Hand-over note, museum visit

The customer runs three science museums and has its own exhibits workshop. It wants a guide robot that rides on the corridor handrail: a small friendly figure that turns to a visitor, nods, points the way and leads them off by a hand on a cord. Its technicians will run and repair the robots with hand tools. Ten a year.

**Rail (fixed)**
- Round, 35 mm. Brackets hold it from below; their stems reach 48 mm under its axis.
- They are screwed to a 20 × 100 mm T-slot beam with 6 mm slots, which runs the rail's whole length. The beam's face is 66 mm behind the rail's axis, its top edge 18 mm below. The wall is 86 mm behind the axis.

**What it must do**
- Travel at 2 m/s.
- Cord reach 1.35 m, with a pull of up to 3 N on the visitor.
- Turn at least 100° each way.
- Run two hours on a 14.8 V pack at 14 W average.
- Stand out no more than 260 mm from the wall.
- Weigh no more than 3.5 kg, and come off the rail without being dismantled.

**What people will do to it**
- Tug the hand with 90 N, shove the face with 100 N, lean on the rail with 890 N.
- Hold the rail while it runs: nothing may trap a finger. Everyone near it must see a stop button. No cable may show.

Indoors, dry, dusty at worst. Each robot comes with a length of the same rail on a stand, for a table 1.6 m long.

**Cost:** about €5,000 each to make, with no money for tooling.

**Us:** a general machine and exhibit builder with welding, fabrication, machining, joinery, printing, paint and electronics benches. Outside we use foundries, moulders, gear cutters, spring makers, rubber and plastics firms, and the usual catalogues.

**Design reasoning**

**Staying upright on a round rail**

A round rail gives no hold against roll, so I start there. I budget 2.5 kg for the robot, but the parts add up to about 3.0 kg, and I use that for loads. The weight hangs about 22 mm in front of the rail's axis: 29 N × 22 mm = 0.64 N m, always tipping it into the corridor. The shove is far worse. The middle of the face is 299 mm above the rail, so 100 N makes 30 N m. A counterweight might cancel the first moment but never the second.

The beam runs the whole length, so I use it. A 46 mm steady wheel under the body rolls on its face and takes the weight's moment with about 6.5 N. When someone tugs the hand away from the wall, with the cord leaving 188 mm above the rail, the wheel takes (90 × 188 + 640) / 98.5 = 178 N. For a shove toward the wall, a keel puts a 4.5 mm blade into the 6 mm slot under the beam. It comes into play after 0.75 mm and takes about 250 N.

The carriage is a drum, 148 mm across, round the rail. Two driven wheels, 40 mm at the waist and 78 mm apart, sit on top. A pinch roller underneath would grip best, but the brackets are there. So four conical rollers grip the rail's sides 20° below its middle, two on a fixed bar and two on sprung arms. Each 28 N spring gives about 24 N at its roller. The four pull the wheels down with 4 × 24 × sin 20° = 33 N, and the weight adds 29. At a friction of 0.5 that is 31 N of traction. A hard stop at 5 m/s² needs 15 N. With one driven wheel I would have half the traction and no margin, so both are driven.

One 25 W gear motor drives them through a twin pulley and two short belts. At 2 m/s the wheels turn at 955 rpm, and the motor at 4,775 rpm through 5:1. It gives 0.04 N m × 5 × 0.85 / 0.02 m = 8.5 N continuously. I need 3 N for the cord and allow 3 N for rolling drag. The belts are 120 mm long and the pulleys need only 2 × 39 + 40 = 118, so an idler on each takes up the slack.

**Between the wall and the corridor**

The raised head's back corner swings 109 mm from the yaw axis. With that axis over the rail, it would strike the wall 86 mm behind. I put the axis 32 mm in front of the rail, where the corner clears the wall by about 8 mm, and by 6 when the head is pushed back to its stop. At the front, the head tipped down to its stop reaches 230 mm from the wall.

The figure turns on two 6903 bearings round a hollow post. Height here lifts everything above, but their centres need to be 15 mm apart. A 100 N shove on the middle of the face loads the upper one with 100 × (299 − 75) / 15 = 1.5 kN, or 1.6 kN with the head raised, against a static rating of 2.55 kN. On the raised head's top edge it makes 29.5 N m, and 29.5 N m / 15 mm = 2.0 kN. Centres 10 mm apart would bring that to 2.9 kN, over the rating.

For the drive I choose a standard 300° servo with a 37-tooth pinion on a 45-tooth hub. ±120° of figure is 240 × 45 / 37 = 292° of servo, so the servo's own potentiometer measures the angle and I need no encoder or homing. It gives 1 N m in regular use. The cord's pull asks for 3 N × 43.5 mm = 0.13 N m. The reel, shoulder and head need twelve wires between them, and these pass a capsule slip ring in the post.

Arm and head each have a micro servo rated at 0.2 N m. The head needs roughly 0.14 kg × 9.81 × 0.05 m × sin 25° = 0.03 N m, the arm less. A shove would strip such a servo, so the neck stops the head at ±27°. A horn on the neck stands behind the middle of the face and takes the push once the head has tipped back to it. On the way there the servo's gears are driven backwards, which has to be tested.

**A hand that pulls gently**

A spring reel would be cheaper, but it cannot beckon, and its pull cannot be set by distance. I use a gear motor with an encoder and only 5:1, so a visitor can draw the cord out against it. The spool takes 24 turns in six layers; the cord needs 18. On the full spool 3 N needs 3 × 15.5 mm = 0.047 N m, and the motor is rated at 0.06. A steel core in the ball brings the hand to about 30 g. That weight keeps the turns tight, and a bed only four turns wide needs no level wind. The knot lies inside the core and the core inside the ball, so a 90 N tug does not rely on glue.

**Hands on the rail**

A narrow-beam range sensor cannot tell a hand from the rail. I hang a laser scanner head down through the drum's floor, sweeping about 100 mm below the rail, where anyone who can touch the rail must stand. It is the dearest bought part. Guards close the roller nips, and a pan encloses the steady wheel. Above its rear channel the drum leaves 2.5 mm round the rail. The channel passes the brackets by 3.5 mm, and I cannot close that gap, so soft touch edges line the channel's lower rim. The latching stop button stands on the drum's wall side, outside the sweep of both hands. It cuts the motors and servos.

**Making ten a year**

With no tooling money, the odd shapes (drum, tray, guards, keel, neck) are sintered nylon, left open so the powder comes out. The frame is 6061 plate, laser-cut, with the bearing seats milled afterwards; spigoted spacers line up the two plates. Brackets are bent 5052 sheet, the head folded ABS. Shafts, bushes and the yaw and idler posts are turned. The four rollers, the steady wheel and both idlers share one bearing, the 624, which also suits the museum's spares drawer.

The carriage is built up from its front plate: rollers, motor, wheels, rear plate, belts, board. The decks, tray and figure follow, and the drum slides on from below. The robot then runs onto the rail's open end and the second end stop goes on. One shoulder screw frees that stop again. Seven screws from below take off the steady wheel, keel, cover and drum, once two plugs are pulled. In an overrun at 2 m/s the buffer, at 22 N/mm, absorbs 5.9 J in 23 mm with 510 N.

**Check against the note**

- Speed 2 m/s: to be tested. The gearing gives it at 4,775 rpm, but a nearly empty pack may not. On the table's short rail it never gets there, because I hold it to 0.5 m/s over the last half metre.
- Cord 1.35 m: met, from a 1.5 m cord that takes 18 of the spool's 24 turns. Pull of 3 N: to be tested in use, missed in a fault. A fault can reach 4.5 N on the full spool and nearly 9 N on the last turns, so the reel needs a torque limit that falls with the spool's radius and does not hang on the controller, to be worked out. A fast jerk also feels more.
- Turn 100°: met, 120°.
- Two hours: met with a new pack, 14.8 × 2 / 14 = 2.1 h. An aged one will miss it, so the pack must grow to 2.5 Ah: 80 % of that still gives 2.1 h. The brackets pass 3 mm above its cage, so room for it has to be worked out.
- 260 mm from the wall: met, 230.
- 3.5 kg: about 3.0 by volume, over my own budget; to be weighed. The safety-rated scanner, bigger pack and second button have the other 0.5 to share.
- Off the rail whole: met on the stand, by running it off the end. It cannot be lifted off, so each corridor's rail needs an open end with about 210 mm free beyond it, which the museums have yet to confirm.
- 90 N tug: to be tested straight out, missed sideways. Pulled sideways it makes 3.9 N m at the yaw axis, more than the servo can hold. It must become one that holds 3.9 × 37 / 45 = 3.2 N m, with a supply to match; both have to be worked out. If an end buffer holds the robot, the same pull tips it along the rail with 90 N × (188 − 71) mm = 10.5 N m, and weight and springs hold only 62 N × 39 mm = 2.4. The sprung arms then open to their stops, and their strength there must be calculated. Straight out, the sprung rollers share 90 + 178 = 268 N, and I estimate 460 N on the worse pivot.
- 100 N shove: to be tested on the middle of the face, where the 1 mm sheet will flex, and missed at the head's top edge. There the upper yaw bearing takes 2.0 kN of its 2.55, but the push brings the neck to about its strength. The neck needs a stronger section, to be worked out.
- 890 N on the rail: to be tested over a bracket, missed at both ends of the rail. On one bracket, 890 × 60 mm on a 16 mm stem is 133 MPa; at the open end the overhang makes it about 200, and at the other about 190 if the rail's butt joint holds. Cast aluminium yields near 160, so the stand's brackets are steel of 355 MPa yield, 1.8 times the worse. What the rail, its joint and the screws bear at the ends has still to be worked out.
- No trapped fingers: missed at the bracket channel, at the end buffers, and behind the drum, which passes the beam by 11 mm and the brackets' screws by 3.5. It is missed at the wall too, where the raised head's corner leaves only 6 to 8 mm: the head must tilt less while it is turned, or lose depth, by an amount I have yet to work out. The touch edges and slow running near people reduce the risk, but the scanner is not a safety-rated device. Scanner, touch edges and speed limit must become safety-rated, with more edges facing the buffers and on either side of the drum's back, where 3.5 mm leaves no room for a 6 mm one. Safety-rated scanners are bigger and heavier than mine and run on 24 V, so size, weight, power and cost have to be worked out.
- Stop button in sight: met from both ways along the rail, missed from straight out, where the torso hides it. A second button, wired in series, must hang outside the drum from the top tray's front rim: it is 42 mm tall, and the ball hand passes 31 mm above the rim. Its footing has to be worked out.
- No cable in sight: missed in one place. Whoever peers into the bracket channel sees the touch edges' short leads. Each needs a snap-on cover.
- Dust: to be tested. The bearings are shielded, but the bracket channel leaves the drum open.
- Table 1.6 m: met, 1.43 m for the rail, or 1.52 m with the cradle that holds the robot for service at its end. The free stand tips at roughly 30 N on the face, so both feet are bolted to the table, front and back, in all use and not just clamped for load tests. Each foot has a hole near either end, and four fully threaded M5 × 80 bolts with washers and nuts, for a top of up to 50 mm, come in the box. Against the shove the front two hold 100 × 489 / 300 = 163 N between them.
- €5,000: not costed. Hobby-class servos, printed and laser-cut parts and catalogue drives serve it; a safety-rated scanner may take much of the sum.

One more thing to measure is the travel motor's driver chip, which I estimate at 136 °C of its 150 in 45 °C air.

**Still open**

The model below has none of these changes yet.
- Holding up its release: finger protection, front stop button, the rail's ends, neck, the reel's torque limit, sprung arms.
- Due before delivery: yaw servo, pack, lead covers.

design.py (build123d, millimetres) builds the pieces and their assembly, and ends with product, the parts list, where each made piece names the folder of its shop programs. Its other words: bodies: what moves as one, the first standing still; joins: how the copies of a body hold; joints: a tree, each at 0 in the pose drawn; stops: copies that meet at the end of a range; couples: gears, screws, belts and cables; springs: their two ends; cables: drawn only; order: each copy with the way it comes from, and how far; show: about six seconds of the product at work; beside: lies by the product; in_place: wound, tied or threaded where it sits; yearly: how many are made in a year; spec: the ratings, loads, sizes and flows of such a product; drives: what moves each axis; tools: tool points with their payload. Part 1 of 4:

FILE: design.py
"""Handrail guide robot: a figure in a drum that runs on a corridor handrail and leads a visitor by a hand on a cord."""
from math import acos, atan2, cos, degrees, dist, pi, radians, sin, sqrt, tan

from build123d import *


# Heights are from the rail's axis; x runs along the rail and y from the drum's axis toward the wall.
# ---- Rail, and the stand that stands in for a corridor's wall
RAIL_HEIGHT, RAIL_Y, RAIL_D = 190, 22, 35
RAIL_START, RAIL_END = -740, 690  # one stretch of the rail
RAIL_SEAM_X, RAIL_SEAM = -447, 0.6  # the butt joint between two lengths
BEAM_Y = 88  # the face of the beam that carries the brackets; in a corridor its back lies on the wall at 108, which the raised head clears by 8
BEAM_TOP, BEAM_CELL, BEAM_CELLS, FOOT_CELLS, BEAM_SLOT, BEAM_LIP = -18, 20, 5, 4, 6, 2
STAND_X, UPRIGHT_L, FOOT_L, FOOT_Y, ANGLE_W, ANGLE_T = (-420, 520), 320, 320, -110, 18, 4
UPRIGHT_Y = BEAM_Y + 1.5 * BEAM_CELL
FOOT_SEAT_D, FOOT_SEAT, UPRIGHT_THREAD = 10, 6, 15  # two M5 cap screws go up through each foot into its upright's cores
TABLE_BOLT_END = 20  # an M5 bolt this far from either end of each foot holds the stand to the table
BRACKET_X = (-595, -255, 378)
STEM_D, STEM_Z, STEM_BEND = 16, -40, 14
SADDLE_L, SADDLE_W, SADDLE_T, SADDLE_SCREW_X = 60, 18, 2.5, 21
ROSE_D, ROSE_T, ROSE_Z, ROSE_BLEND = 56, 6, BEAM_TOP - 1.5 * BEAM_CELL, 6
ROSE_SCREW_X, ROSE_SEAT_D, ROSE_SEAT_T = 11, 9, 2.5  # two of its three screws stand above the stem, for 890 N on the rail
MARKER_L, MARKER_T, MARKER_X, MARKER_SPARE = 50, 0.3, (-620, 520), 5  # at a buffer the limit sensor is still this far from the tape's end
BUFFER_D, BUFFER_L, BUFFER_STUD, BUFFER_Z = 40, 50, 25, 55  # in line with the drum's axis, its centre of mass and its upper deck
END_HUB, END_FLAG_T, END_FLAG_SIDE, END_PLAY, END_NUT_AF, END_NUT_SEAT = (50, 54, 48), 14, 30, 0.3, 8.4, 4.2
END_PIN_D, END_PIN_L, END_PIN_THREAD, END_PIN_HOLE = 6, 50, 9.5, 6.3  # ISO 7379: the nut tightens on its shoulder and not on the nylon

# ---- Drum
DRUM_R, DRUM_WALL, DRUM_BOTTOM, DRUM_TOP = 74, 2, -90, 100
DRUM_IN = DRUM_R - DRUM_WALL
BAND_H, BAND_T, BAND_PLAY, BAND_SEAM = 33, 3, 0.05, 0.4
RAIL_BORE = 40
CHANNEL_Y, CHANNEL_BOTTOM, CHANNEL_TOP, CHANNEL_R = 9, -51.5, -8, 22  # the rail's brackets pass through the back of the drum
EDGE_W, EDGE_T, EDGE_TOP, EDGE_END_X, EDGE_LEAD_Z, EDGE_NOTCH = 5, 6, -17, 22, -23, 3  # soft touch edges line the channel where it passes the brackets
LUG_R, LUG_ANGLES, LUG_W, LUG_T = 65, (30, 150, 235, 305), 12, 2.5
RING_R, RING_W, RING_H, RING_Z, RING_ARC, RING_WALL = 83, 42, 56, -8, 172, 1.5
RING_PEG_X, RING_PEG_D, RING_VENT_D, RING_VENT_ANGLES = 30, 5, 12, (-70, 0, 70)
TRAY_FLOOR, TRAY_FLOOR_T, TRAY_WALL, TRAY_LIP, TRAY_HOLE = 78, 2, 1.5, 1.6, 50
TRAY_BOSS_R, TRAY_BOSS_D, TRAY_ANGLES = 33, 8, (90, 200, 340)
COVER_T = 1.5
REST_H, REST_LEDGE, REST_FOOT_R, REST_RIM, REST_WALL, REST_GAP, REST_AT = 50, 11, 92, 8, 2, (60, 135), (690, -40)  # the service cradle
PRINT_PLAY = 0.3

# ---- Frame inside the drum
DECK_R, DECK_T, LOWER_DECK, UPPER_DECK = 71.5, 3, -86, 64
LOWER_TOP, UPPER_TOP = LOWER_DECK + DECK_T, UPPER_DECK + DECK_T
PLATE_T, FRONT_Y, REAR_Y = 6, -10, 35  # the plates' inner faces
FRONT_HALF, REAR_HALF, REAR_BOTTOM = 63, 52, 14
FRONT_SCREW_X, FRONT_TAB_X, REAR_SCREW_X, REAR_TAB_X = (40, 58), 49, (28, 47), 37.5
TAB_W, TAB_H, TAB_PLAY, EDGE_THREAD = 10, 2.5, 0.2, 7
ARCH_HALF, ARCH_TOP = 35, -35
WINDOW_HALF, WINDOW_BOTTOM, WINDOW_TOP = 41, -25, -1.5
NOTCH_HALF, NOTCH_BOTTOM, CRADLE_W, CORNER_R = 13, 52.5, 29, 3
GROMMET_HOLE, GROMMET_WALL, GROMMET_L, DECK_GROMMET_AT = 15, 1.5, 6, (-41, -42)  # a JST XH 3-way plug passes it
CABLE_Z, CABLE_CLIPS, CABLE_CLIP_BASE, CABLE_CLIP_LOOP = 58, ((11, -29, 0), (8, 15, 90)), 12, (3, 9.6, 3.6)  # each clip: x, y, turn
EDGE_SOCKET_X, EDGE_SOCKET_Z = 54, -41  # a finger reaches these plugs through the channel, before the drum is drawn off
SPACER_D, SPACER_X, SPACER_Z, SPACER_THREAD, SPIGOT_D, SPIGOT_L, SPIGOT_SEAT, PILOT_PLAY = 8, 19.5, 58, 8, 6, 1.5, 2, 0.03
DOWEL_D, DOWEL_L, DOWEL_OUT = 3, 8, 3  # ISO 2338

# ---- Travel drive
WHEEL_X, WHEEL_D, WHEEL_W, WHEEL_GROOVE_R = 39, 40, 20, 19
AXLE_Z = (RAIL_D + WHEEL_D) / 2
HUB_D, HUB_RIM_D, HUB_RIM_T, HUB_COLLAR_D, HUB_COLLAR_L = 32, 36, 2, 18, 6
HUB_Y = RAIL_Y - WHEEL_W / 2 - HUB_RIM_T - HUB_COLLAR_L
JOURNAL_D, AXLE_D, AXLE_COLLAR_D, AXLE_STEP, AXLE_PLAY, FLAT_DEPTH, FLAT_L, PULLEY_FLAT_L = 6, 8, 10, 1, 0.1, 0.5, 6, 11
AXLE_BEARING = (6, 13, 5)  # 686: bore, outside, width
AXLE_BEARING_SEAT, SEAT_HOLE = AXLE_BEARING[1] - 0.01, 11  # N7
MOTOR_D, MOTOR_PILOT_D, MOTOR_PILOT_L, MOTOR_PCD, MOTOR_SHAFT_D = 26, 12, 1.5, 20, 6
TRAVEL_MOTOR = (23, 42, 12, 23)  # gearhead, motor, encoder, shaft
ENCODER_D = 18
PULLEY_TEETH, PULLEY_D, PULLEY_FLANGE_D, PULLEY_FLANGE_T, PULLEY_W, PULLEY_HUB_L, PULLEY_RIB, PULLEY_Y = 20, 12.2, 16, 1, 7, 7, 4, -18.5  # 2GT; a key passes the flange to the motor screws
PULLEY_L, TWIN_L = PULLEY_W + 2 * PULLEY_FLANGE_T + PULLEY_HUB_L, 2 * (PULLEY_W + PULLEY_FLANGE_T) + PULLEY_RIB
BELT_W, BELT_T = 6, 0.8
IDLER_X, IDLER_Z, IDLER_SLOT_L, IDLER_FOOT_D, IDLER_NOSE = 25.5, 45.2, 14, 10, 1  # the idlers slide 1.5 each way, for belts of 119.2 to 121.4
BELT_GUARD_X, BELT_GUARD_TOP, BELT_GUARD_BOTTOM, BELT_GUARD_FRONT, BELT_GUARD_WALL, BELT_GUARD_GAP, BELT_GUARD_SCREW = 50, 55, 28, -41, 1.2, 31, (54, 40)
ROLLER_X, ROLLER_OFFSET, ROLLER_CONE, ROLLER_BOTTOM, ROLLER_H = 26, 26.5, 20, -9, 6.5
ROLLER_BEARING, SQUEEZE = (4, 13, 5), 0.1  # 624; the treads give by this much
ROLLER_SEAT, ROLLER_LIP_D, ROLLER_LIP = 12.7, 12, 1  # the treads are stretched over their bearings and close behind them
BUSH_D, BUSH_L, BUSH_BORE, BUSH_SEAT_D, BUSH_SEAT = 6.5, 4, 4.1, 6.55, 1  # each bush is bonded in its seat and locates the roller's screw
ROLLER_MOUNT = ROLLER_BOTTOM + ROLLER_BEARING[2] + BUSH_L - BUSH_SEAT
BAR_L, BAR_W, BAR_H, BAR_SCREW_X, BAR_DOWEL_X = 64, 11, 10, 14, 20
PIVOT_Z, PIVOT_D, PIVOT_L, PIVOT_STUD, PIVOT_HEAD = 18, 5, 16, 5, (9, 4)
PIVOT_SEAT, PIVOT_THREAD = 4, 10.5  # the screw's shoulder is sunk in the block, so the arm's load does not bend its thread
BLOCK_L, BLOCK_W, BLOCK_H, BLOCK_SCREW_X, BLOCK_DOWEL_X, BLOCK_DOWEL_SEAT = 40, 13, 10, 6, 13, DOWEL_OUT + 0.3
CLAMP_W, CLAMP_T, CLAMP_TOP, CLAMP_THREAD, CLAMP_SWING = 11.8, 10, 46, 9, 5
SPRING_Z, SPRING_D, SPRING_WIRE, SPRING_COILS, SPRING_FREE, SPRING_FITTED, SPRING_POCKET_D, SPRING_SEAT = 40, 7, 0.9, 6, 17, 11, 7.6, 2  # 28 N fitted
SPRING_Y = REAR_Y + PLATE_T - SPRING_SEAT
KEEPER_D, KEEPER_L, KEEPER_THREAD, KEEPER_HOLE = 4, 16, 4, 5  # a shoulder screw through each spring stops its arm 4 degrees in when the rail is not there
GUARD_X, GUARD_WALL, GUARD_FLOOR, GUARD_FLOOR_T, GUARD_TAB_W, GUARD_TAB_T = 41, 2, -14.5, 1.5, 10, 3
GUARD_SCREW_X, GUARD_SCREW_Z, GUARD_TOP, GUARD_BACK, GUARD_KNEE = 46, (-8, 50), (-2, 55), 57, 38  # front guard, rear guard
STEADY_D, STEADY_H, STEADY_BOTTOM, STEADY_FOOT_D, STEADY_FOOT_L = 46, 8, -102, 10, 6
STEADY_Y = BEAM_Y - STEADY_D / 2 + SQUEEZE
STEADY_BUSH_L = LOWER_DECK - STEADY_BOTTOM - ROLLER_BEARING[2]
KEEL_X, KEEL_W, KEEL_FOOT, KEEL_FOOT_T, KEEL_T, KEEL_GAP, KEEL_SCREW_Y, KEEL_PEG_Y, KEEL_PEG_D = -35, 16, (20, 54), 9, 12, 3, (25, 37), 48, 4
BLADE_L, BLADE_T, BLADE_NOSE, BLADE_DEPTH = 32, 4.5, 8, 4  # runs in the 6 mm slot under the beam
PAN_PLAY, PAN_WALL, PAN_TOP, PAN_FLOOR, PAN_FLOOR_T, PAN_GAP, PAN_MOUTH = 1, 3, -90.5, -105, 2, 2, 30  # passes the beam by 2 mm, so no finger reaches the steady wheel's nip

# ---- Body yaw
FIGURE_Y, YAW = -10, 36
YAW_BEARING = (17, 30, 7)
POST_BORE, POST_PILOT_D, POST_PILOT_L, POST_FLANGE_D, POST_FLANGE_T, POST_PCD, POST_SHOULDER_D = 12.5, 16, 2.5, 34, 3, 26, 19.5
SLIP_D, SLIP_L, SLIP_COLLAR_D, SLIP_COLLAR_T, ROTOR_D, ROTOR_AF, ROTOR_L = 12.4, 22.5, 14, 1.5, 5, 4, 5  # capsule slip ring
POST_SEAT_D = SLIP_COLLAR_D + 0.1
HOLDER_X, HOLDER_Y, HOLDER_T, HOLDER_FOOT_T, HOLDER_H, HOLDER_FORK_W, HOLDER_SOCKET_Z, HOLDER_PITCH = (-20, -9), (-16.5, 21), 3, 2, 25, 9, 14, 8
CLIP_D, CLIP_T, CLIP_GROOVE = 16.2, 1, 1.1  # DIN 471 for a 17 mm shaft
GEAR_Z, GEAR_W, GEAR_MODULE, GEAR_TEETH, PINION_TEETH, BACKLASH = 70.5, 5, 1, 45, 37, 0.1
YAW_HUB_D, YAW_HUB_LIP, YAW_HUB_LIP_D, YAW_HUB_PCD, YAW_HUB_THREAD, BEARING_GAP = 42, 1, 27.5, 36, 7, 8
BASE_Z = GEAR_Z + YAW_HUB_LIP + 2 * YAW_BEARING[2] + BEARING_GAP
PINION_ANGLE, PINION_Z, PINION_W, PINION_HUB_D, PINION_RECESS_D, PINION_SPLINE_L = 260, 68, 4.5, 12, 8, 4.5
GEAR_CENTRES = GEAR_MODULE * (GEAR_TEETH + PINION_TEETH) / 2
# Servos: case length, width, height; output from the end; lug underside, thickness, span; cap diameter, height; spline teeth, diameter, length
BIG_SERVO = dict(l=40, w=20, h=37, out=10, lug_z=27, lug_t=2.5, span=54, cap_d=13, cap_h=4.5, teeth=25, d=5.9, spline=4.3, holes=[(-14, -5), (-14, 5), (34, -5), (34, 5)], hole_d=3.4, screw=3)
MICRO_SERVO = dict(l=23, w=12, h=22.5, out=6, lug_z=18.5, lug_t=2.5, span=32, cap_d=11.6, cap_h=6.5, teeth=20, d=4.8, spline=3, holes=[(-8.5, 0), (19.5, 0)], hole_d=2.3, screw=2)
SERVO_WINDOW_PLAY, SERVO_HOLE_D = 0.4, 16
HORN_D, HORN_T, HORN_HUB_D, HORN_L, HORN_SCREW_R, HORN_EYE = 15, 2, 7, 7.5, 5.5, 4.5
STANDOFF_AF, STANDOFF_L, STANDOFF_STUD = 5.5, 8, 4

# ---- Torso; x points to the figure's left and y to its back
TORSO_R, SLEEVE_T, SLEEVE_BOTTOM, SLEEVE_TOP = 41.5, 0.5, 79, 206
SLEEVE_EDGE = 0.2  # both rims are broken for the hand
PILLARS = ((-19, -28), (19, -28), (-26, 23), (26, 23))
DISC_R, BASE_T, BASE_HOLE, PILLAR_D, PILLAR_THREAD = 40.7, 3, YAW_HUB_LIP_D, 6, 8
BASE_SLOT_L = 4  # one dowel locates the base in a hole and the other clocks it in a radial slot
REEL_Z, REEL_T, REEL_X, REEL_HOLE = 172.5, 2.5, 14, (-10, 21)
REEL_TOP = REEL_Z + REEL_T
REEL_MOTOR = (22, 43, 10, 17)
TOP_Z, SHEET_T, SHEET_R = 203, 2, 2
TOP_TAB_W, TOP_TAB_BOTTOM, TOP_RELIEF, SIDE_SCREW_Z, SIDE_SCREW_ANGLES = 8, 194, 3, 198, (-10, 190)  # the cord rises through a relief when the sleeve is lifted
SPOOL_CORE_D, SPOOL_D, SPOOL_W, SPOOL_FLANGE, SPOOL_HUB_D, SPOOL_HUB_L = 14, 39, 8.4, 1.5, 26, 5  # four turns wide and six layers deep
COIL_D, CORD_MEAN_D, KNOT_D, KNOT_POCKET_D, KNOT_POCKET, KNOT_HOLE = 33, 23.5, 5, 9, 4.2, 2.2
SHROUD_GAP, SHROUD_WALL, SHROUD_TOP, SHROUD_EAR_R, SHROUD_EAR_D, SHROUD_EAR_T, SHROUD_ANGLES = 0.5, 1.5, 197.5, 25.5, 7, 3, (45, 115, 245, 315)
GUIDE_D, GUIDE_PITCH, GUIDE_L, GUIDE_RELIEF_D, GUIDE_RELIEF_L, GUIDE_X = 8, 1, 6, 6.5, 1.5, 40  # M8 x 1
GUIDE_HEAD_D, GUIDE_AF, GUIDE_HEAD_T, GUIDE_BORE, GUIDE_MOUTH_R, GUIDE_EDGE_R = 11, 10, 3.5, 3, 2, 1.5  # stands 2 proud of the sleeve
GUIDE_BOSS_W, GUIDE_BOSS_TOP, GUIDE_BOSS_T, GUIDE_GROOVE_W, GUIDE_NUT_AF, GUIDE_NUT_T = 17, 193.7, 2, 3, 13, 4  # ISO 4035 nut
CORD_Z, CORD_D, CORD_LENGTH, CORD_OUT, CORD_HOME = 188, 2, 1350, 30, 5
CORD_HOLE = GUIDE_HEAD_D + 0.6  # the guide's head fills it, so the cord never meets the sleeve's edge
BALL_D, BALL_X, BALL_Z, BALL_TILT = 28, 55.7, 145, 18  # the ball leans on the torso
CORD_END_D, CORD_END_L, CORD_END_Z, CORD_END_POCKET_D, CORD_END_POCKET = 14, 21, -12, 7, 8  # brings the hand to 30 g
SHOULDER_Z, SHOULDER_HOLE = 188, 9
SHOULDER_SERVO_X, SHOULDER_FRONT, SHOULDER_BACK, SHOULDER_TOP, SHOULDER_FOOT, SHOULDER_NOTCH, SHOULDER_SCREWS = -7.5, -24, 13, 194, 13, 4.5, ((-18, -16), (-18, 5))
ARM_X, ARM_T, ARM_H, ARM_L, ARM_WINDOW = -44, 6, 17, 36, (14, 10)
HAND_D, HAND_H, HAND_Y, HAND_SPIGOT = 31, 12.5, -25, 3
FINGER_D, FINGER_L, FINGER_DEPTH, FINGER_Y = 3, 10, 4, -13

# ---- Neck and head; the head's sizes are from its pivot
NECK_W, NECK_D, NECK_WALL, NECK_TOP, NECK_PIVOT, PITCH = 23, 18, 3, 240.5, 252, 25
NECK_Z = TOP_Z + SHEET_T
NECK_FACE_SCREW_Z = 238
NECK_SCREW, NECK_INSERT_L, NECK_SLOT, NECK_FOOT, NECK_LID = (7.5, 5), 6, (6.2, 11), 10, 5
NECK_THROAT = 241.5  # the head servo's JST XH 3-way plug passes under the web
NECK_SERVO_X, NECK_WEB, NECK_WEB_TOP, NECK_WINDOW_R = -16, 7, 277, 1
CHEEK_OUT, CHEEK_T, CHEEK_ROOT, CHEEK_KNEE, NECK_BUSH_D, NECK_BUSH_L = -20, 3, 236, 242, 8, 3
NECK_PLATE_W, NECK_PLATE_T, NECK_SPIGOT = 30, 2.5, (8.2, 13.2)  # a JST XH 3-way plug passes the slot
SPINE_ROOT, SPINE_KNEE, SPINE_Y, SPINE_TIP, SPINE_TIP_W, NECK_HORN = 219, 243, 24, 5, 12, (42, 52)  # the horn stands behind the middle of the face
PITCH_STOP = 27  # the mast meets the neck's horn, and the yoke's tongue the neck's front
YOKE_IN, YOKE_T, YOKE_H, YOKE_FRONT, YOKE_WEB, YOKE_TONGUE_W, YOKE_BOTTOM = 20.5, 3, 16, -27, 4.5, 18, -24.5
MAST_FOOT, MAST_T, MAST_TIP_W = 30, 6, 20
CROSS_W, CROSS_T, MAST_SOCKET, MAST_SOCKET_H, MAST_FUNNEL = 8, 1.6, (28, 14), 5, 2
CHIN_W, CHIN_T, CHIN_R, CHIN_FRONT, CHIN_NOTCH_D, CHIN_HOLE_Z, CHIN_HOLE_D = 22, 1, 1, -37, 6, -18.5, 1.6
CHIN_SCREW, FLOOR_SCREW = (5, -21), (7.5, -33.5)
HEAD_W, HEAD_D, HEAD_H, HEAD_BOTTOM, HEAD_T, HEAD_BEND, HEAD_SEAM = 116, 106, 118, -12, 1, 1, 0.1
FLOOR_T, FLOOR_RIM, FLOOR_RIM_T, FLOOR_BOSS_D, FLOOR_BOSS_H = 2.4, 8, 1.6, 7, 6
FLOOR_SLITS = ((23.5, -28.5), (42, 0), (23.5, 9), (44, 42), (13, 22), (13, 28))  # half of the star cut round the neck
EYE_D, EYE_H, EYE_PITCH, EYE_Z, FACE_T = 36, 8, 54, 59, 1
SMILE_W, SMILE_SAG, SMILE_Z, SMILE_LINE = 46, 10, 21, 2

# ---- Electrics
SCANNER_W, SCANNER_BODY, SCANNER_H, SCANNER_HEAD_D, SCANNER_Y, SCANNER_TOP, SCANNER_SCREW, SCANNER_HOLE = 50, 41, 70, 40, -22, -40, 20, 43
HAT_W, HAT_SPAN, HAT_FOOT, HAT_SCREW_X, HAT_SCREW_OUT = 66, 53, 10.5, 22, 6
COMPUTER_W, COMPUTER_H, COMPUTER_Z, COMPUTER_HOLES, COMPUTER_STANDOFF = 65, 30, -61, (58, 23), 6
BATTERY_L, BATTERY_W, BATTERY_H, BATTERY_Y, BATTERY_PLAY = 80, 35, 27, 37, 1
PAD_T, PAD_FITTED = 5, 3.5  # the foam takes up the pack's tolerance and 2 mm of swelling
CAGE_WALL, CAGE_SCREW, CAGE_EAR_D, CAGE_EAR_T, CAGE_LEAD_Y, CAGE_LEAD_W = 1.5, (47, 41), 9, 3, 27, 8
SPEAKER_D, SPEAKER_H, SPEAKER_AT, SPEAKER_HOLE, GRILLE_D, GRILLE_R = 28, 5, (42, -33), 22, 3, 7
SWITCH_AT, SWITCH_HOLE, SWITCH_BEZEL, JACK_AT, JACK_HOLE = (-43, -32), (12.9, 19.2), (16, 22), (-48, 3), 13
STOP_R, STOP_ANGLE, STOP_Z, STOP_D, STOP_HEAD_D, STOP_H, STOP_L = 77, 115, 126, 16, 29, 20, 22  # on the rim, outside the hands' sweep and in sight from both ways along the rail
STOP_BOSS_D, STOP_BOSS_WALL, STOP_PANEL_T, STOP_RING_D = 28, 2, 3, 19
STOP_RIB_GAP, STOP_RIB_T, STOP_TOE_R, STOP_FOOT_W, STOP_SCREW_R, STOP_SCREW_ANGLE = 20, 4, 53, 12, 64, 16  # two ribs carry a blow on the button down to the upper deck
SENSOR_X, SENSOR_SCREW_Z, SENSOR_W, SENSOR_L = 57, 8, 7, 11
BOARD_W, BOARD_H, BOARD_T, BOARD_R, BOARD_Z, BOARD_HOLES = 106, 56, 1.6, 2, -6, (98, 48)
BOARD_Y = FRONT_Y - PLATE_T - STANDOFF_L
XH_PITCH, XH_W, XH_H, VH_PITCH, VH_H, PH_PITCH, PH_W, PH_H = 2.5, 5.8, 10, 3.96, 16, 2, 4.5, 8  # JST XH, VH and PH, plugged
# Sockets on the board: x, height, turn
SOCKETS = {"battery": (40, -22, 0), "main switch": (-40, -22, 0), "stop": (-31, -11, 0), "travel": (46, 3, 90), "reel": (22, 11, 90),
           "yaw": (-39, 14, 90), "shoulder": (30, 14, 90), "head": (38, 14, 90), "right limit": (42, -11, 0), "left limit": (-43, -11, 0),
           "right edge": (15.4, -13, 90), "left edge": (-16.5, 1.5, 90), "computer": (4, -29, 0), "speaker": (29, -29, 0)}
POWER_WAYS, POWER_PIN_HOLE = {"battery": 2, "main switch": 2}, 1.7

# ---- Threads: pitch and clearance hole
PITCHES = {2: 0.4, 2.5: 0.45, 3: 0.5, 4: 0.7, 5: 0.8, 8: 1.25}
CLEAR = {2: 2.4, 2.5: 2.9, 3: 3.4, 4: 4.5, 5: 5.5, 8: 9}
PILOT_PAST, TAPPING_PILOT, LEAD_IN = 2, 1.7, 0.3

UP, DOWN = (Align.CENTER, Align.CENTER, Align.MIN), (Align.CENTER, Align.CENTER, Align.MAX)
X, Y, Z = Vector(1, 0, 0), Vector(0, 1, 0), Vector(0, 0, 1)
SIDES = (-1, 1)


def at(point, way, x_way=None):
    """A place with its z axis along way."""
    return Plane(origin=point, x_dir=x_way, z_dir=way).location


def polar(r, angle, centre=(0, 0)):
    return (centre[0] + r * cos(radians(angle)), centre[1] + r * sin(radians(angle)))


def drill(d, depth):
    """A hole down from each current place."""
    Cylinder(d / 2, depth, align=DOWN, mode=Mode.SUBTRACT)


def tap(d, depth):
    """A blind thread and the pilot hole beyond it."""
    drill(d, depth)
    drill(d - PITCHES[d], depth + PILOT_PAST)


def lead_in(d):
    """The chamfer at the mouth of a hole, down from each current place."""
    Cone(d / 2, d / 2 + LEAD_IN, LEAD_IN, align=DOWN, mode=Mode.SUBTRACT)


def rims(part, z, *diameters):
    """The round edges about the z axis at that height."""
    return [e for e in part.edges().filter_by(GeomType.CIRCLE) if (e.arc_center - Z * z).length < 1e-4 and any(abs(2 * e.radius - d) < 1e-4 for d in diameters)]


def spline_points(teeth, d):
    return [polar(d / 2 - 0.25 * (k % 2), 180 * k / teeth) for k in range(2 * teeth)]


def xh_length(ways):
    return (ways + 1) * XH_PITCH - 0.1


def gear_outline(teeth):
    """Involute teeth of 20 degrees, the first on the x axis."""
    pitch = GEAR_MODULE * teeth / 2
    base, tip, root = pitch * cos(radians(20)), pitch + GEAR_MODULE, pitch - 1.25 * GEAR_MODULE
    involute = lambda r: tan(acos(min(base / r, 1))) - acos(min(base / r, 1))
    half = lambda r: ((pi * GEAR_MODULE / 2 - BACKLASH) / 2 / pitch + involute(pitch) - involute(r)) * 180 / pi
    with BuildSketch() as gear:
        with BuildLine():
            for k in range(teeth):
                mid = 360 * k / teeth
                for side in SIDES:
                    ThreePointArc([polar(r, mid + side * half(r)) for r in (root, pitch, tip)])
                Line(polar(tip, mid - half(tip)), polar(tip, mid + half(tip)))
                Line(polar(root, mid + half(root)), polar(root, mid + 360 / teeth - half(root)))
        make_face()
    return gear.sketch


def bent_strip(plane, corners, t, r):
    """The section of a bent sheet: corners is its closed outline, and each corner that is bent carries a mark, inner or outer."""
    with BuildSketch(plane) as strip:
        Polygon(*[c[:2] for c in corners], align=None)
        for c in corners:
            if len(c) > 2:
                fillet(strip.vertices().sort_by_distance((c[0], c[1], 0))[0], r + t * (c[2] == "outer"))
    return strip.sketch


PINION_AT = polar(GEAR_CENTRES, PINION_ANGLE, (0, FIGURE_Y))
SERVO_POSTS = [(PINION_AT[0] + x, PINION_AT[1] + y) for x, y in BIG_SERVO["holes"]]
ROSE_SCREWS = [(s * ROSE_SCREW_X, ROSE_Z + BEAM_CELL) for s in SIDES] + [(0, ROSE_Z - BEAM_CELL)]
STOP_AT = polar(STOP_R, STOP_ANGLE)
LUG_SCREWS = [polar(LUG_R, a) for a in LUG_ANGLES]
TRAY_BOSSES = [polar(TRAY_BOSS_R, a, (0, FIGURE_Y)) for a in TRAY_ANGLES]
TRAY_SCREWS = TRAY_BOSSES + [polar(STOP_SCREW_R, STOP_ANGLE + s * STOP_SCREW_ANGLE) for s in SIDES]
POST_SCREWS = [polar(POST_PCD / 2, 45 + 90 * k) for k in range(4)]
HUB_SCREWS = [polar(YAW_HUB_PCD / 2, 135 + 90 * k) for k in range(4)]  # the first two also hold the lead holder
HUB_DOWELS = [(0, s * YAW_HUB_PCD / 2) for s in SIDES]
FRONT_EDGE = [(s * x, FRONT_Y - PLATE_T / 2) for s in SIDES for x in FRONT_SCREW_X]
REAR_EDGE = [(s * x, REAR_Y + PLATE_T / 2) for s in SIDES for x in REAR_SCREW_X]
HAT_SCREWS = [(s * HAT_SCREW_X, SCANNER_Y + t * (HAT_SPAN / 2 + SHEET_T + HAT_SCREW_OUT)) for s in SIDES for t in SIDES]
CAGE_SCREWS = [(s * CAGE_SCREW[0], CAGE_SCREW[1]) for s in SIDES]
BOARD_SCREWS = [(s * BOARD_HOLES[0] / 2, BOARD_Z + t * BOARD_HOLES[1] / 2) for s in SIDES for t in SIDES]
COMPUTER_SCREWS = [(s * COMPUTER_HOLES[0] / 2, COMPUTER_Z + t * COMPUTER_HOLES[1] / 2) for s in SIDES for t in SIDES]
SENSOR_SCREWS = [(s * SENSOR_X, t * SENSOR_SCREW_Z) for s in SIDES for t in SIDES]
SPACERS = [(s * SPACER_X, SPACER_Z) for s in SIDES]
BAR_DOWELS = [(s * BAR_DOWEL_X, ROLLER_MOUNT + BAR_H / 2) for s in SIDES]
BLOCK_DOWELS = [(s * BLOCK_DOWEL_X, PIVOT_Z) for s in SIDES]
SPRINGS = [(s * ROLLER_X, SPRING_Z) for s in SIDES]
FRONT_GUARD_SCREWS, REAR_GUARD_SCREWS = ([(s * GUARD_SCREW_X, z) for s in SIDES] for z in GUARD_SCREW_Z)
BELT_GUARD_SCREWS = [(s * BELT_GUARD_SCREW[0], BELT_GUARD_SCREW[1]) for s in SIDES]
IDLER_SLOTS = [(s * IDLER_X, IDLER_Z) for s in (1, -1)]  # right, left
TRAVEL_SCREWS = [(0, AXLE_Z + s * MOTOR_PCD / 2) for s in SIDES]
KEEL_SCREWS = [(KEEL_X, y) for y in KEEL_SCREW_Y]
TRAVEL = (MARKER_X[0] + MARKER_SPARE + SENSOR_X, MARKER_X[1] + MARKER_L - MARKER_SPARE - SENSOR_X)
END_X = [end + s * (DRUM_R + BAND_PLAY + BAND_T + BUFFER_L + END_FLAG_T / 2) for s, end in zip(SIDES, TRAVEL)]
SHROUD_SCREWS = [polar(SHROUD_EAR_R, a, (REEL_X, 0)) for a in SHROUD_ANGLES]
REEL_SCREWS = [(REEL_X, s * MOTOR_PCD / 2) for s in SIDES]
NECK_SCREWS = [(s * NECK_SCREW[0], t * NECK_SCREW[1]) for s in SIDES for t in SIDES]
SHOULDER_WALL_X = SHOULDER_SERVO_X - MICRO_SERVO["lug_z"]
NECK_WEB_X = NECK_SERVO_X + MICRO_SERVO["lug_z"]


# ======== Drum
def make_drum_shell():
    with BuildPart() as shell:
        with BuildSketch(Plane.XY.offset(DRUM_BOTTOM)):
            Circle(DRUM_R)
            Circle(DRUM_IN, mode=Mode.SUBTRACT)
        extrude(amount=DRUM_TOP - DRUM_BOTTOM - DRUM_WALL)
        chamfer(rims(shell, DRUM_BOTTOM, 2 * DRUM_IN) + rims(shell, DRUM_TOP - DRUM_WALL, 2 * DRUM_IN), 0.5)
        with BuildSketch(Plane.XY.offset(LOWER_DECK - LUG_T)):  # lugs under the lower deck: the drum slides off downward
            for angle in LUG_ANGLES:
                with Locations(polar(LUG_R + LUG_W / 2, angle)):
                    SlotOverall(2 * LUG_W, LUG_W, rotation=angle)
            Circle(DRUM_IN + DRUM_WALL / 2, mode=Mode.INTERSECT)
            with Locations(LUG_SCREWS):
                Circle(CLEAR[3] / 2, mode=Mode.SUBTRACT)
        extrude(amount=LUG_T)
        with BuildSketch(Plane.YZ):  # the way for the rail and its brackets
            with Locations((CHANNEL_Y, CHANNEL_BOTTOM)):
                Rectangle(DRUM_R, CHANNEL_TOP - CHANNEL_BOTTOM, align=Align.MIN)
            fillet(vertices().sort_by_distance((CHANNEL_Y, CHANNEL_BOTTOM, 0))[0], CHANNEL_R)
            with Locations((RAIL_Y, 0)):
                Circle(RAIL_BORE / 2)
        extrude(amount=DRUM_R + 1, both=True, mode=Mode.SUBTRACT)
        with Locations([at((s * RING_PEG_X, -DRUM_R, RING_Z), -Y) for s in SIDES]):
            drill(RING_PEG_D + 2 * PRINT_PLAY, 15)
        with BuildSketch(Plane.YZ):  # notches for the touch edges' leads
            with Locations((CHANNEL_Y, EDGE_LEAD_Z)):
                SlotCenterToCenter(EDGE_W, EDGE_NOTCH)
        extrude(amount=DRUM_R + 1, both=True, mode=Mode.SUBTRACT)
    return shell.part


def make_band():
    with BuildPart() as band:
        with BuildSketch():
            Circle(DRUM_R + BAND_PLAY + BAND_T)
            Circle(DRUM_R + BAND_PLAY, mode=Mode.SUBTRACT)
            with Locations((0, DRUM_R)):  # butt joint at the back
                Rectangle(BAND_SEAM, 4 * BAND_T, mode=Mode.SUBTRACT)
        extrude(amount=BAND_H)
    return band.part


def make_half_ring():
    seat = DRUM_R + 0.1
    with BuildPart() as ring:
        for wall, mode in ((0, Mode.ADD), (RING_WALL, Mode.SUBTRACT)):  # hollow
            arc = RING_ARC - 2 * wall
            with BuildSketch(Plane.XZ.rotated((0, 0, 270 - arc / 2))):
                with Locations((RING_R, 0)):
                    Ellipse(RING_W / 2 - wall, RING_H / 2 - wall)
                Rectangle(2 * (seat + wall), RING_H, mode=Mode.SUBTRACT)
            revolve(axis=Axis.Z, revolution_arc=arc, mode=mode)
        with Locations([at((*polar(seat - 1, 270 + a), 0), -Vector(*polar(1, 270 + a))) for a in RING_VENT_ANGLES]):
            drill(RING_VENT_D, 4)
        with Locations([at((s * RING_PEG_X, -sqrt(seat**2 - RING_PEG_X**2) - 3, 0), Y) for s in SIDES]):
            Cylinder(RING_PEG_D / 2, 8, align=UP)
        Cylinder(DRUM_IN + PRINT_PLAY, RING_H, mode=Mode.SUBTRACT)
    return ring.part


def make_top_tray():
    outside, depth, boss = DRUM_IN - PRINT_PLAY, DRUM_TOP - TRAY_FLOOR, STOP_Z - TRAY_FLOOR + TRAY_FLOOR_T
    leg, radial = TRAY_FLOOR - UPPER_TOP, Plane.XZ.rotated((0, 0, STOP_ANGLE))
    with BuildPart() as tray:
        with BuildSketch(Plane.XZ):
            Polygon((0, -TRAY_FLOOR_T), (outside, -TRAY_FLOOR_T), (outside, depth - TRAY_LIP), (DRUM_R - 0.1, depth - TRAY_LIP), (DRUM_R - 0.1, depth),
                    (outside - TRAY_WALL, depth), (outside - TRAY_WALL, 0), (0, 0), align=None)
        revolve(axis=Axis.Z)
        fillet(rims(tray, depth, 2 * (outside - TRAY_WALL)), 1)
        chamfer(rims(tray, -TRAY_FLOOR_T, 2 * outside), 0.6)
        with Locations(TRAY_BOSSES):
            Cylinder(TRAY_BOSS_D / 2, leg, align=DOWN)
        for s in SIDES:  # the pod's ribs and their feet; the button's lead runs between them
            with BuildSketch(radial.offset(s * STOP_RIB_GAP / 2)):
                Polygon((STOP_TOE_R, 0), (STOP_R, 0), (STOP_R, STOP_Z - TRAY_FLOOR), (STOP_R - STOP_RING_D / 2, STOP_Z - TRAY_FLOOR), align=None)
            extrude(amount=s * STOP_RIB_T)
            with BuildSketch(radial.offset(s * STOP_RIB_GAP / 2)):
                with Locations((STOP_TOE_R, -leg)):
                    Rectangle(STOP_R - STOP_TOE_R, leg, align=Align.MIN)
            extrude(amount=s * STOP_FOOT_W)
        with Locations(TRAY_SCREWS):
            drill(CLEAR[3], leg)
        with Locations((0, FIGURE_Y)):
            drill(TRAY_HOLE, TRAY_FLOOR_T)
        with Locations((*STOP_AT, -TRAY_FLOOR_T)):  # the stop button's pod
            Cylinder(STOP_BOSS_D / 2, boss, align=UP)
            Cylinder(STOP_BOSS_D / 2 - STOP_BOSS_WALL, boss - STOP_PANEL_T, align=UP, mode=Mode.SUBTRACT)
            Hole((STOP_D + PRINT_PLAY) / 2)
        with BuildSketch(Plane.XZ):  # its outer half overhangs the drum and the band
            Polygon((outside, -leg), (2 * DRUM_R, -leg), (2 * DRUM_R, depth + PRINT_PLAY), (DRUM_R - 0.1, depth + PRINT_PLAY), (DRUM_R - 0.1, depth - TRAY_LIP), (outside, depth - TRAY_LIP), align=None)
        revolve(axis=Axis.Z, mode=Mode.SUBTRACT)
    return tray.part


def make_bottom_cover():
    with BuildPart() as cover:
        with BuildSketch():
            Circle(DRUM_IN - PRINT_PLAY)
            with Locations((0, SCANNER_Y)):
                Circle(SCANNER_HOLE / 2, mode=Mode.SUBTRACT)
            with Locations(SWITCH_AT):
                RectangleRounded(*SWITCH_BEZEL, 1, mode=Mode.SUBTRACT)
            with Locations(JACK_AT):
                Circle(JACK_HOLE / 2, mode=Mode.SUBTRACT)
            with Locations((0, DRUM_IN)):
                SlotCenterToCenter(2 * (DRUM_IN - STEADY_Y), STEADY_FOOT_D + 2, rotation=90, mode=Mode.SUBTRACT)
            with Locations((KEEL_X, sum(KEEL_FOOT) / 2)):
                RectangleRounded(KEEL_W + 1, KEEL_FOOT[1] - KEEL_FOOT[0] + 1, 1, mode=Mode.SUBTRACT)
            with Locations(LUG_SCREWS):
                Circle(CLEAR[3] / 2, mode=Mode.SUBTRACT)
            with Locations(SPEAKER_AT, *[polar(GRILLE_R, 45 * k, SPEAKER_AT) for k in range(8)]):
                Circle(GRILLE_D / 2, mode=Mode.SUBTRACT)
        extrude(amount=COVER_T)
    return cover.part


def make_service_cradle():
    """Off the rail the drum, or the bare lower deck, stands on its ledge; scanner, steady wheel and keel hang clear."""
    seat, start, stop = DRUM_R + BAND_T + 1, REST_GAP[1], REST_GAP[0] + 360
    outside, ledge = seat + REST_WALL, DRUM_R - REST_LEDGE
    with BuildPart() as cradle:
        with BuildSketch(Plane.XZ.rotated((0, 0, start))):
            Polygon((seat, 0), (REST_FOOT_R, 0), (REST_FOOT_R, REST_WALL), (outside, 2 * REST_WALL), (outside, REST_H + REST_RIM), (seat + 1, REST_H + REST_RIM), (seat, REST_H + REST_RIM - 2),
                    (seat, REST_H), (ledge, REST_H), (ledge, REST_H - REST_WALL), (seat, REST_H - 2 * REST_WALL), align=None)
        revolve(axis=Axis.Z, revolution_arc=stop - start)
    return cradle.part


# ======== Frame
def make_front_plate():
    """The inner face lies at y = 0."""
    with BuildPart() as plate:
        with BuildSketch(Plane.XZ) as outline:
            with Locations((0, (LOWER_TOP + UPPER_DECK) / 2)):
                Rectangle(2 * FRONT_HALF, UPPER_DECK - LOWER_TOP)
            with Locations([(s * FRONT_TAB_X, z) for s in SIDES for z in (LOWER_TOP, UPPER_DECK)]):
                RectangleRounded(TAB_W, 2 * TAB_H, 1)
            with Locations((0, LOWER_TOP)):
                RectangleRounded(2 * ARCH_HALF, 2 * (ARCH_TOP - LOWER_TOP), CORNER_R, mode=Mode.SUBTRACT)
            with Locations((0, UPPER_DECK)):
                RectangleRounded(2 * NOTCH_HALF, 2 * (UPPER_DECK - NOTCH_BOTTOM), CORNER_R, mode=Mode.SUBTRACT)
            with Locations((0, (WINDOW_TOP + WINDOW_BOTTOM) / 2)):
                RectangleRounded(2 * WINDOW_HALF, WINDOW_TOP - WINDOW_BOTTOM, CORNER_R, mode=Mode.SUBTRACT)
            with Locations(IDLER_SLOTS):  # for T-slot nuts of the 6 mm series
                RectangleRounded(BEAM_SLOT, IDLER_SLOT_L, 1, mode=Mode.SUBTRACT)
            with Locations([(s * EDGE_SOCKET_X, EDGE_SOCKET_Z) for s in SIDES]):
                Rectangle(xh_length(3) + PRINT_PLAY, XH_W + PRINT_PLAY, mode=Mode.SUBTRACT)
        extrude(amount=PLATE_T)
        with Locations([at((s * WHEEL_X, 0, AXLE_Z), Y) for s in SIDES]):
            drill(SEAT_HOLE, PLATE_T)
            drill(AXLE_BEARING_SEAT, AXLE_BEARING[2])
            lead_in(AXLE_BEARING_SEAT)
        for d, places in FRONT_HOLES:
            with Locations([at((x, 0, z), Y) for x, z in places]):
                drill(d, PLATE_T)
        for d, depth, places in ((MOTOR_PILOT_D + PILOT_PLAY, PLATE_T, [(0, AXLE_Z)]), (DOWEL_D, PLATE_T, BAR_DOWELS), (SPIGOT_D, SPIGOT_SEAT, SPACERS)):
            with Locations([at((x, 0, z), Y) for x, z in places]):
                drill(d, depth)
                lead_in(d)
        with Locations([at((x, -PLATE_T / 2, z), way) for x, _ in FRONT_EDGE for z, way in ((UPPER_DECK, Z), (LOWER_TOP, -Z))]):
            tap(3, EDGE_THREAD)
    return plate.part


FRONT_HOLES = [(CLEAR[3], SPACERS + TRAVEL_SCREWS + [(s * BAR_SCREW_X, ROLLER_MOUNT + BAR_H / 2) for s in SIDES]), (3, BOARD_SCREWS + FRONT_GUARD_SCREWS + BELT_GUARD_SCREWS), (2.5, SENSOR_SCREWS)]
REAR_HOLES = [(CLEAR[3], SPACERS), (3, SPRINGS + REAR_GUARD_SCREWS + [(s * BLOCK_SCREW_X, PIVOT_Z) for s in SIDES])]

def make_rear_plate():
    """The inner face lies at y = 0."""
    with BuildPart() as plate:
        with BuildSketch(Plane.XZ):
            with Locations((0, (REAR_BOTTOM + UPPER_DECK) / 2)):
                Rectangle(2 * REAR_HALF, UPPER_DECK - REAR_BOTTOM)
            fillet(vertices().group_by(Axis.Y)[0], 8)
            with Locations([(s * REAR_TAB_X, UPPER_DECK) for s in SIDES]):
                RectangleRounded(TAB_W, 2 * TAB_H, 1)
            with Locations((0, UPPER_DECK)):  # the motor lies in this cradle
                SlotCenterToCenter(2 * (UPPER_DECK - AXLE_Z), CRADLE_W, rotation=90, mode=Mode.SUBTRACT)
        extrude(amount=-PLATE_T)
        with Locations([at((s * WHEEL_X, 0, AXLE_Z), -Y) for s in SIDES]):
            drill(SEAT_HOLE, PLATE_T)
            drill(AXLE_BEARING_SEAT, AXLE_BEARING[2])
            lead_in(AXLE_BEARING_SEAT)
        for d, places in REAR_HOLES:
            with Locations([at((x, 0, z), -Y) for x, z in places]):
                drill(d, PLATE_T)
        with Locations([at((x, 0, z), -Y) for x, z in SPACERS]):
            drill(SPIGOT_D, SPIGOT_SEAT)
            lead_in(SPIGOT_D)
        for d, depth, places in ((SPRING_POCKET_D, SPRING_SEAT, SPRINGS), (DOWEL_D, PLATE_T, BLOCK_DOWELS)):
            with Locations([at((x, PLATE_T, z), Y) for x, z in places]):
                drill(d, depth)
                lead_in(d)
        with Locations([(x, PLATE_T / 2, UPPER_DECK) for x, _ in REAR_EDGE]):
            tap(3, EDGE_THREAD)
    return plate.part


def make_upper_deck():
    with BuildPart() as deck:
        with BuildSketch():
            Circle(DECK_R)
            with Locations([(s * x, y) for s in SIDES for x, y in ((FRONT_TAB_X, FRONT_Y - PLATE_T / 2), (REAR_TAB_X, REAR_Y + PLATE_T / 2))]):
                Rectangle(TAB_W + TAB_PLAY, PLATE_T + TAB_PLAY, mode=Mode.SUBTRACT)
            for d, places in ((POST_PILOT_D, [(0, FIGURE_Y)]), (SERVO_HOLE_D, [PINION_AT]), (GROMMET_HOLE, [DECK_GROMMET_AT]), (3, UPPER_THREADS),
                              (CLEAR[3], FRONT_EDGE + REAR_EDGE + [(x, y + FIGURE_Y) for x, y in POST_SCREWS])):
                with Locations(places):
                    Circle(d / 2, mode=Mode.SUBTRACT)
        extrude(amount=DECK_T)
    return deck.part


UPPER_THREADS = SERVO_POSTS + TRAY_SCREWS
LOWER_THREADS = [(3, HAT_SCREWS + CAGE_SCREWS + LUG_SCREWS), (4, KEEL_SCREWS), (8, [JACK_AT])]


def make_lower_deck():
    with BuildPart() as deck:
        with BuildSketch():
            Circle(DECK_R)
            with Locations([(s * FRONT_TAB_X, FRONT_Y - PLATE_T / 2) for s in SIDES]):
                Rectangle(TAB_W + TAB_PLAY, PLATE_T + TAB_PLAY, mode=Mode.SUBTRACT)
            with Locations(SWITCH_AT):
                Rectangle(*SWITCH_HOLE, mode=Mode.SUBTRACT)
            for d, places in [(SCANNER_HOLE, [(0, SCANNER_Y)]), (SPEAKER_HOLE, [SPEAKER_AT]), (CLEAR[3], FRONT_EDGE), (CLEAR[4], [(0, STEADY_Y)]),
                              (KEEL_PEG_D + PRINT_PLAY, [(KEEL_X, KEEL_PEG_Y)])] + LOWER_THREADS:
                with Locations(places):
                    Circle(d / 2, mode=Mode.SUBTRACT)
        extrude(amount=DECK_T)
    return deck.part


def make_plate_spacer():
    """Its spigots bring the two plates' bearings into line."""
    length, spigot = REAR_Y - FRONT_Y, SPIGOT_D - PILOT_PLAY
    with BuildPart() as spacer:
        Cylinder(SPACER_D / 2, length, align=UP)
        with Locations((0, 0, length + SPIGOT_L), at((0, 0, -SPIGOT_L), -Z)):
            Cylinder(spigot / 2, SPIGOT_L, align=DOWN)
            tap(3, SPACER_THREAD)
        chamfer(rims(spacer, -SPIGOT_L, spigot) + rims(spacer, length + SPIGOT_L, spigot), LEAD_IN)
    return spacer.part


# ======== Travel drive
AXLE_SPAN = REAR_Y - FRONT_Y - AXLE_PLAY
AXLE_SEAT = HUB_Y - FRONT_Y
DRIVE_STUB = FRONT_Y - PULLEY_Y + TWIN_L
AXLE_FLATS = [(AXLE_D, AXLE_SEAT + HUB_COLLAR_L / 2 + 1, FLAT_L), (JOURNAL_D, TWIN_L / 2 - DRIVE_STUB, PULLEY_FLAT_L)]  # diameter, middle, length


def make_drive_axle():
    """z = 0 is the shoulder at the front bearing."""
    end = AXLE_SPAN + AXLE_BEARING[2]
    with BuildPart() as shaft:
        for d, start, stop in ((JOURNAL_D, -DRIVE_STUB, end), (AXLE_D, 0, AXLE_STEP), (AXLE_COLLAR_D, AXLE_STEP, AXLE_SEAT), (AXLE_D - 0.02, AXLE_SEAT, AXLE_SPAN)):
            with Locations((0, 0, start)):
                Cylinder(d / 2, stop - start, align=UP)
        chamfer(rims(shaft, -DRIVE_STUB, JOURNAL_D) + rims(shaft, end, JOURNAL_D) + rims(shaft, AXLE_SPAN, AXLE_D - 0.02), LEAD_IN)
        for d, z, length in AXLE_FLATS:  # flats for the set screws
            with Locations((d / 2 - FLAT_DEPTH, 0, z)):
                Box(d, d, length, align=(Align.MIN, Align.CENTER, Align.CENTER), mode=Mode.SUBTRACT)
    return shaft.part


HUB_L = HUB_COLLAR_L + HUB_RIM_T + WHEEL_W


def make_wheel_hub():
    with BuildPart() as hub:
        for d, start, stop in ((HUB_COLLAR_D, 0, HUB_COLLAR_L), (HUB_RIM_D, HUB_COLLAR_L, HUB_COLLAR_L + HUB_RIM_T), (HUB_D - 0.05, HUB_COLLAR_L, HUB_L)):
            with Locations((0, 0, start)):
                Cylinder(d / 2, stop - start, align=UP)
        Hole(AXLE_D / 2)
        chamfer(rims(hub, 0, HUB_COLLAR_D, AXLE_D) + rims(hub, HUB_L, HUB_D - 0.05, AXLE_D), 0.5)
        with Locations(at((HUB_COLLAR_D / 2, 0, HUB_COLLAR_L / 2), X)):
            drill(3, HUB_COLLAR_D / 2)
    return hub.part


TYRE_RIM_R = WHEEL_D / 2 + WHEEL_GROOVE_R - sqrt(WHEEL_GROOVE_R**2 - (WHEEL_W / 2 - 0.5) ** 2)


def make_tyre():
    with BuildPart() as tyre:
        with BuildSketch(Plane.XZ):
            with Locations((HUB_D / 2, 0)):
                Rectangle(TYRE_RIM_R - HUB_D / 2, WHEEL_W, align=Align.MIN)
            with Locations((WHEEL_D / 2 + WHEEL_GROOVE_R, WHEEL_W / 2)):  # waisted for the 35 mm rail
                Circle(WHEEL_GROOVE_R, mode=Mode.SUBTRACT)
        revolve(axis=Axis.Z)
    return tyre.part


def roller_radius(z):
    """The cone that touches the rail below its middle."""
    return ROLLER_OFFSET + SQUEEZE - RAIL_D / 2 / cos(radians(ROLLER_CONE)) - z * tan(radians(ROLLER_CONE))


def bearing_nest():
    """The bearing stands on z = 0, between the lip and the shoulder."""
    Hole(SEAT_HOLE / 2)
    Cylinder(ROLLER_SEAT / 2, ROLLER_BEARING[2], align=UP, mode=Mode.SUBTRACT)
    drill(ROLLER_LIP_D, ROLLER_LIP)


def make_side_roller():
    with BuildPart() as roller:
        with Locations((0, 0, -ROLLER_LIP)):
            Cone(roller_radius(ROLLER_BOTTOM - ROLLER_LIP), roller_radius(ROLLER_BOTTOM + ROLLER_H), ROLLER_LIP + ROLLER_H, align=UP)
        bearing_nest()
        chamfer(rims(roller, -ROLLER_LIP, ROLLER_LIP_D), LEAD_IN)
    return roller.part


def make_steady_wheel():
    with BuildPart() as wheel:
        with Locations((0, 0, -ROLLER_LIP)):
            Cylinder(STEADY_D / 2, ROLLER_LIP + STEADY_H, align=UP)
        chamfer(wheel.edges().filter_by(GeomType.CIRCLE), 1)
        bearing_nest()
        chamfer(rims(wheel, -ROLLER_LIP, ROLLER_LIP_D), LEAD_IN)
    return wheel.part


def make_roller_bush():
    with BuildPart() as bush:
        Cylinder(BUSH_D / 2, BUSH_L, align=UP)
        Hole(BUSH_BORE / 2)
    return bush.part


def make_steady_bush():
    with BuildPart() as bush:
        Cylinder(BUSH_D / 2, STEADY_BUSH_L, align=UP)
        with Locations((0, 0, STEADY_BUSH_L)):
            Cylinder(STEADY_FOOT_D / 2, STEADY_FOOT_L, align=DOWN)
        Hole(2)  # M4 through: one screw holds it to the deck, another holds the wheel
    return bush.part


TWIN_TRACKS = (PULLEY_FLANGE_T, TWIN_L - PULLEY_FLANGE_T - PULLEY_W)
BELT_Y = [PULLEY_Y - z - PULLEY_W / 2 for z in TWIN_TRACKS]  # right, left
IDLER_POST_L = [FRONT_Y - PLATE_T - y - ROLLER_BEARING[2] / 2 for y in BELT_Y]


def idler_post(length):
    """Its foot is clamped over a slot in the front plate, and its nose touches only the bearing's inner ring."""
    with BuildPart() as post:
        Cylinder(IDLER_FOOT_D / 2, length - IDLER_NOSE, align=UP)
        Cylinder(BUSH_D / 2, length, align=UP)
        Hole(BUSH_BORE / 2)
        chamfer(rims(post, length - IDLER_NOSE, IDLER_FOOT_D) + rims(post, length, BUSH_BORE), LEAD_IN)
    return post.part


def make_short_idler_post():
    return idler_post(IDLER_POST_L[0])


def make_long_idler_post():
    return idler_post(IDLER_POST_L[1])


def make_belt_guard():
    """A hood over both belts; the leads run on its roof. It is open in the middle, for the yaw servo and for a key to the idlers."""
    plate, wall = FRONT_Y - PLATE_T, BELT_GUARD_WALL
    depth, height, corner = plate - BELT_GUARD_FRONT, BELT_GUARD_TOP - BELT_GUARD_BOTTOM, (Align.CENTER, Align.MAX, Align.MIN)
    with BuildPart() as guard:
        with Locations((0, plate, BELT_GUARD_BOTTOM)):
            Box(2 * BELT_GUARD_X, depth, height, align=corner)
        fillet(guard.edges().filter_by(Axis.X).group_by(Axis.Z)[-1].sort_by(Axis.Y)[0], 2)
        with Locations([at((x, plate - GUARD_TAB_T, z), -Y, X) for x, z in BELT_GUARD_SCREWS]):
            Box(GUARD_TAB_W, GUARD_TAB_W, GUARD_TAB_T, align=DOWN)
            drill(CLEAR[3], GUARD_TAB_T)
        with Locations((0, plate, BELT_GUARD_BOTTOM)):
            Box(2 * (BELT_GUARD_X - wall), depth - wall, height - wall, align=corner, mode=Mode.SUBTRACT)
        with Locations((0, BELT_GUARD_FRONT + 2, BELT_GUARD_BOTTOM)):
            Box(2 * BELT_GUARD_GAP, depth, height, align=corner, mode=Mode.SUBTRACT)
    return guard.part


BAR_ROLLER_Y = RAIL_Y - ROLLER_OFFSET - FRONT_Y


def make_roller_bar():
    with BuildPart() as bar:
        Box(BAR_L, BAR_W, BAR_H, align=(Align.CENTER, Align.MIN, Align.MIN))
        fillet(bar.edges().filter_by(Axis.Z), 1)
        with Locations([(s * ROLLER_X, BAR_ROLLER_Y, BAR_H) for s in SIDES]):
            drill(4, BAR_H)
        with Locations([at((s * ROLLER_X, BAR_ROLLER_Y, 0), -Z) for s in SIDES]):
            drill(BUSH_SEAT_D, BUSH_SEAT)
            lead_in(BUSH_SEAT_D)
        with Locations([at((s * BAR_SCREW_X, 0, BAR_H / 2), -Y) for s in SIDES]):
            drill(3, BAR_W)
        with Locations([at((s * BAR_DOWEL_X, 0, BAR_H / 2), -Y) for s in SIDES]):
            drill(DOWEL_D + PILOT_PLAY, BAR_W)
            lead_in(DOWEL_D + PILOT_PLAY)
    return bar.part


BLOCK_PIVOT_Y = RAIL_Y + ROLLER_OFFSET - REAR_Y - PLATE_T


def make_pivot_block():
    with BuildPart() as block:
        Box(BLOCK_L, BLOCK_W, BLOCK_H, align=(Align.CENTER, Align.MIN, Align.CENTER))
        fillet(block.edges().filter_by(Axis.Y), 1)
        with Locations([at((s * BLOCK_SCREW_X, BLOCK_W, 0), Y) for s in SIDES]):
            drill(CLEAR[3], BLOCK_W)
        with Locations([at((s * BLOCK_L / 2, BLOCK_PIVOT_Y, 0), X * s) for s in SIDES]):
            drill(4 - PITCHES[4], BLOCK_L / 2 - BLOCK_SCREW_X)  # the pilot runs out in the screw hole
            drill(4, PIVOT_THREAD)
            drill(PIVOT_D, PIVOT_SEAT)
            lead_in(PIVOT_D)
        with Locations([at((s * BLOCK_DOWEL_X, 0, 0), -Y) for s in SIDES]):
            drill(DOWEL_D + PILOT_PLAY, BLOCK_DOWEL_SEAT)
            lead_in(DOWEL_D + PILOT_PLAY)
    return block.part


CLAMP_POCKET = SPRING_Y + SPRING_FITTED - (RAIL_Y + ROLLER_OFFSET - CLAMP_T / 2)


def make_clamp_arm():
    """The origin is on the pivot; the spring above it swings the roller below it against the rail."""
    with BuildPart() as arm:
        with Locations((0, 0, ROLLER_MOUNT - PIVOT_Z)):
            Box(CLAMP_W, CLAMP_T, CLAMP_TOP - ROLLER_MOUNT, align=UP)
        fillet(arm.edges().filter_by(Axis.X), 1)
        with Locations([at((s * CLAMP_W / 2, 0, 0), X * s) for s in SIDES]):
            drill(PIVOT_D, CLAMP_W)
            lead_in(PIVOT_D)
        with Locations(at((0, -CLAMP_T / 2, SPRING_Z - PIVOT_Z), -Y)):
            drill(SPRING_POCKET_D, CLAMP_POCKET)
            lead_in(SPRING_POCKET_D)
            drill(KEEPER_HOLE, CLAMP_T)
        with Locations(at((0, 0, ROLLER_MOUNT - PIVOT_Z), -Z)):
            tap(4, CLAMP_THREAD)
            drill(BUSH_SEAT_D, BUSH_SEAT)
            lead_in(BUSH_SEAT_D)
    return arm.part


def make_clamp_spring():
    with BuildPart() as spring:
        Cylinder(SPRING_D / 2, SPRING_FITTED, align=UP)
        Hole(SPRING_D / 2 - SPRING_WIRE)
    return spring.part


def keep_off_rail():
    """A guard ends as near the rail as the drum does: no finger passes."""
    with Locations((0, RAIL_Y, 0)):
        Cylinder(RAIL_BORE / 2, 2 * DRUM_R, rotation=(0, 90, 0), mode=Mode.SUBTRACT)
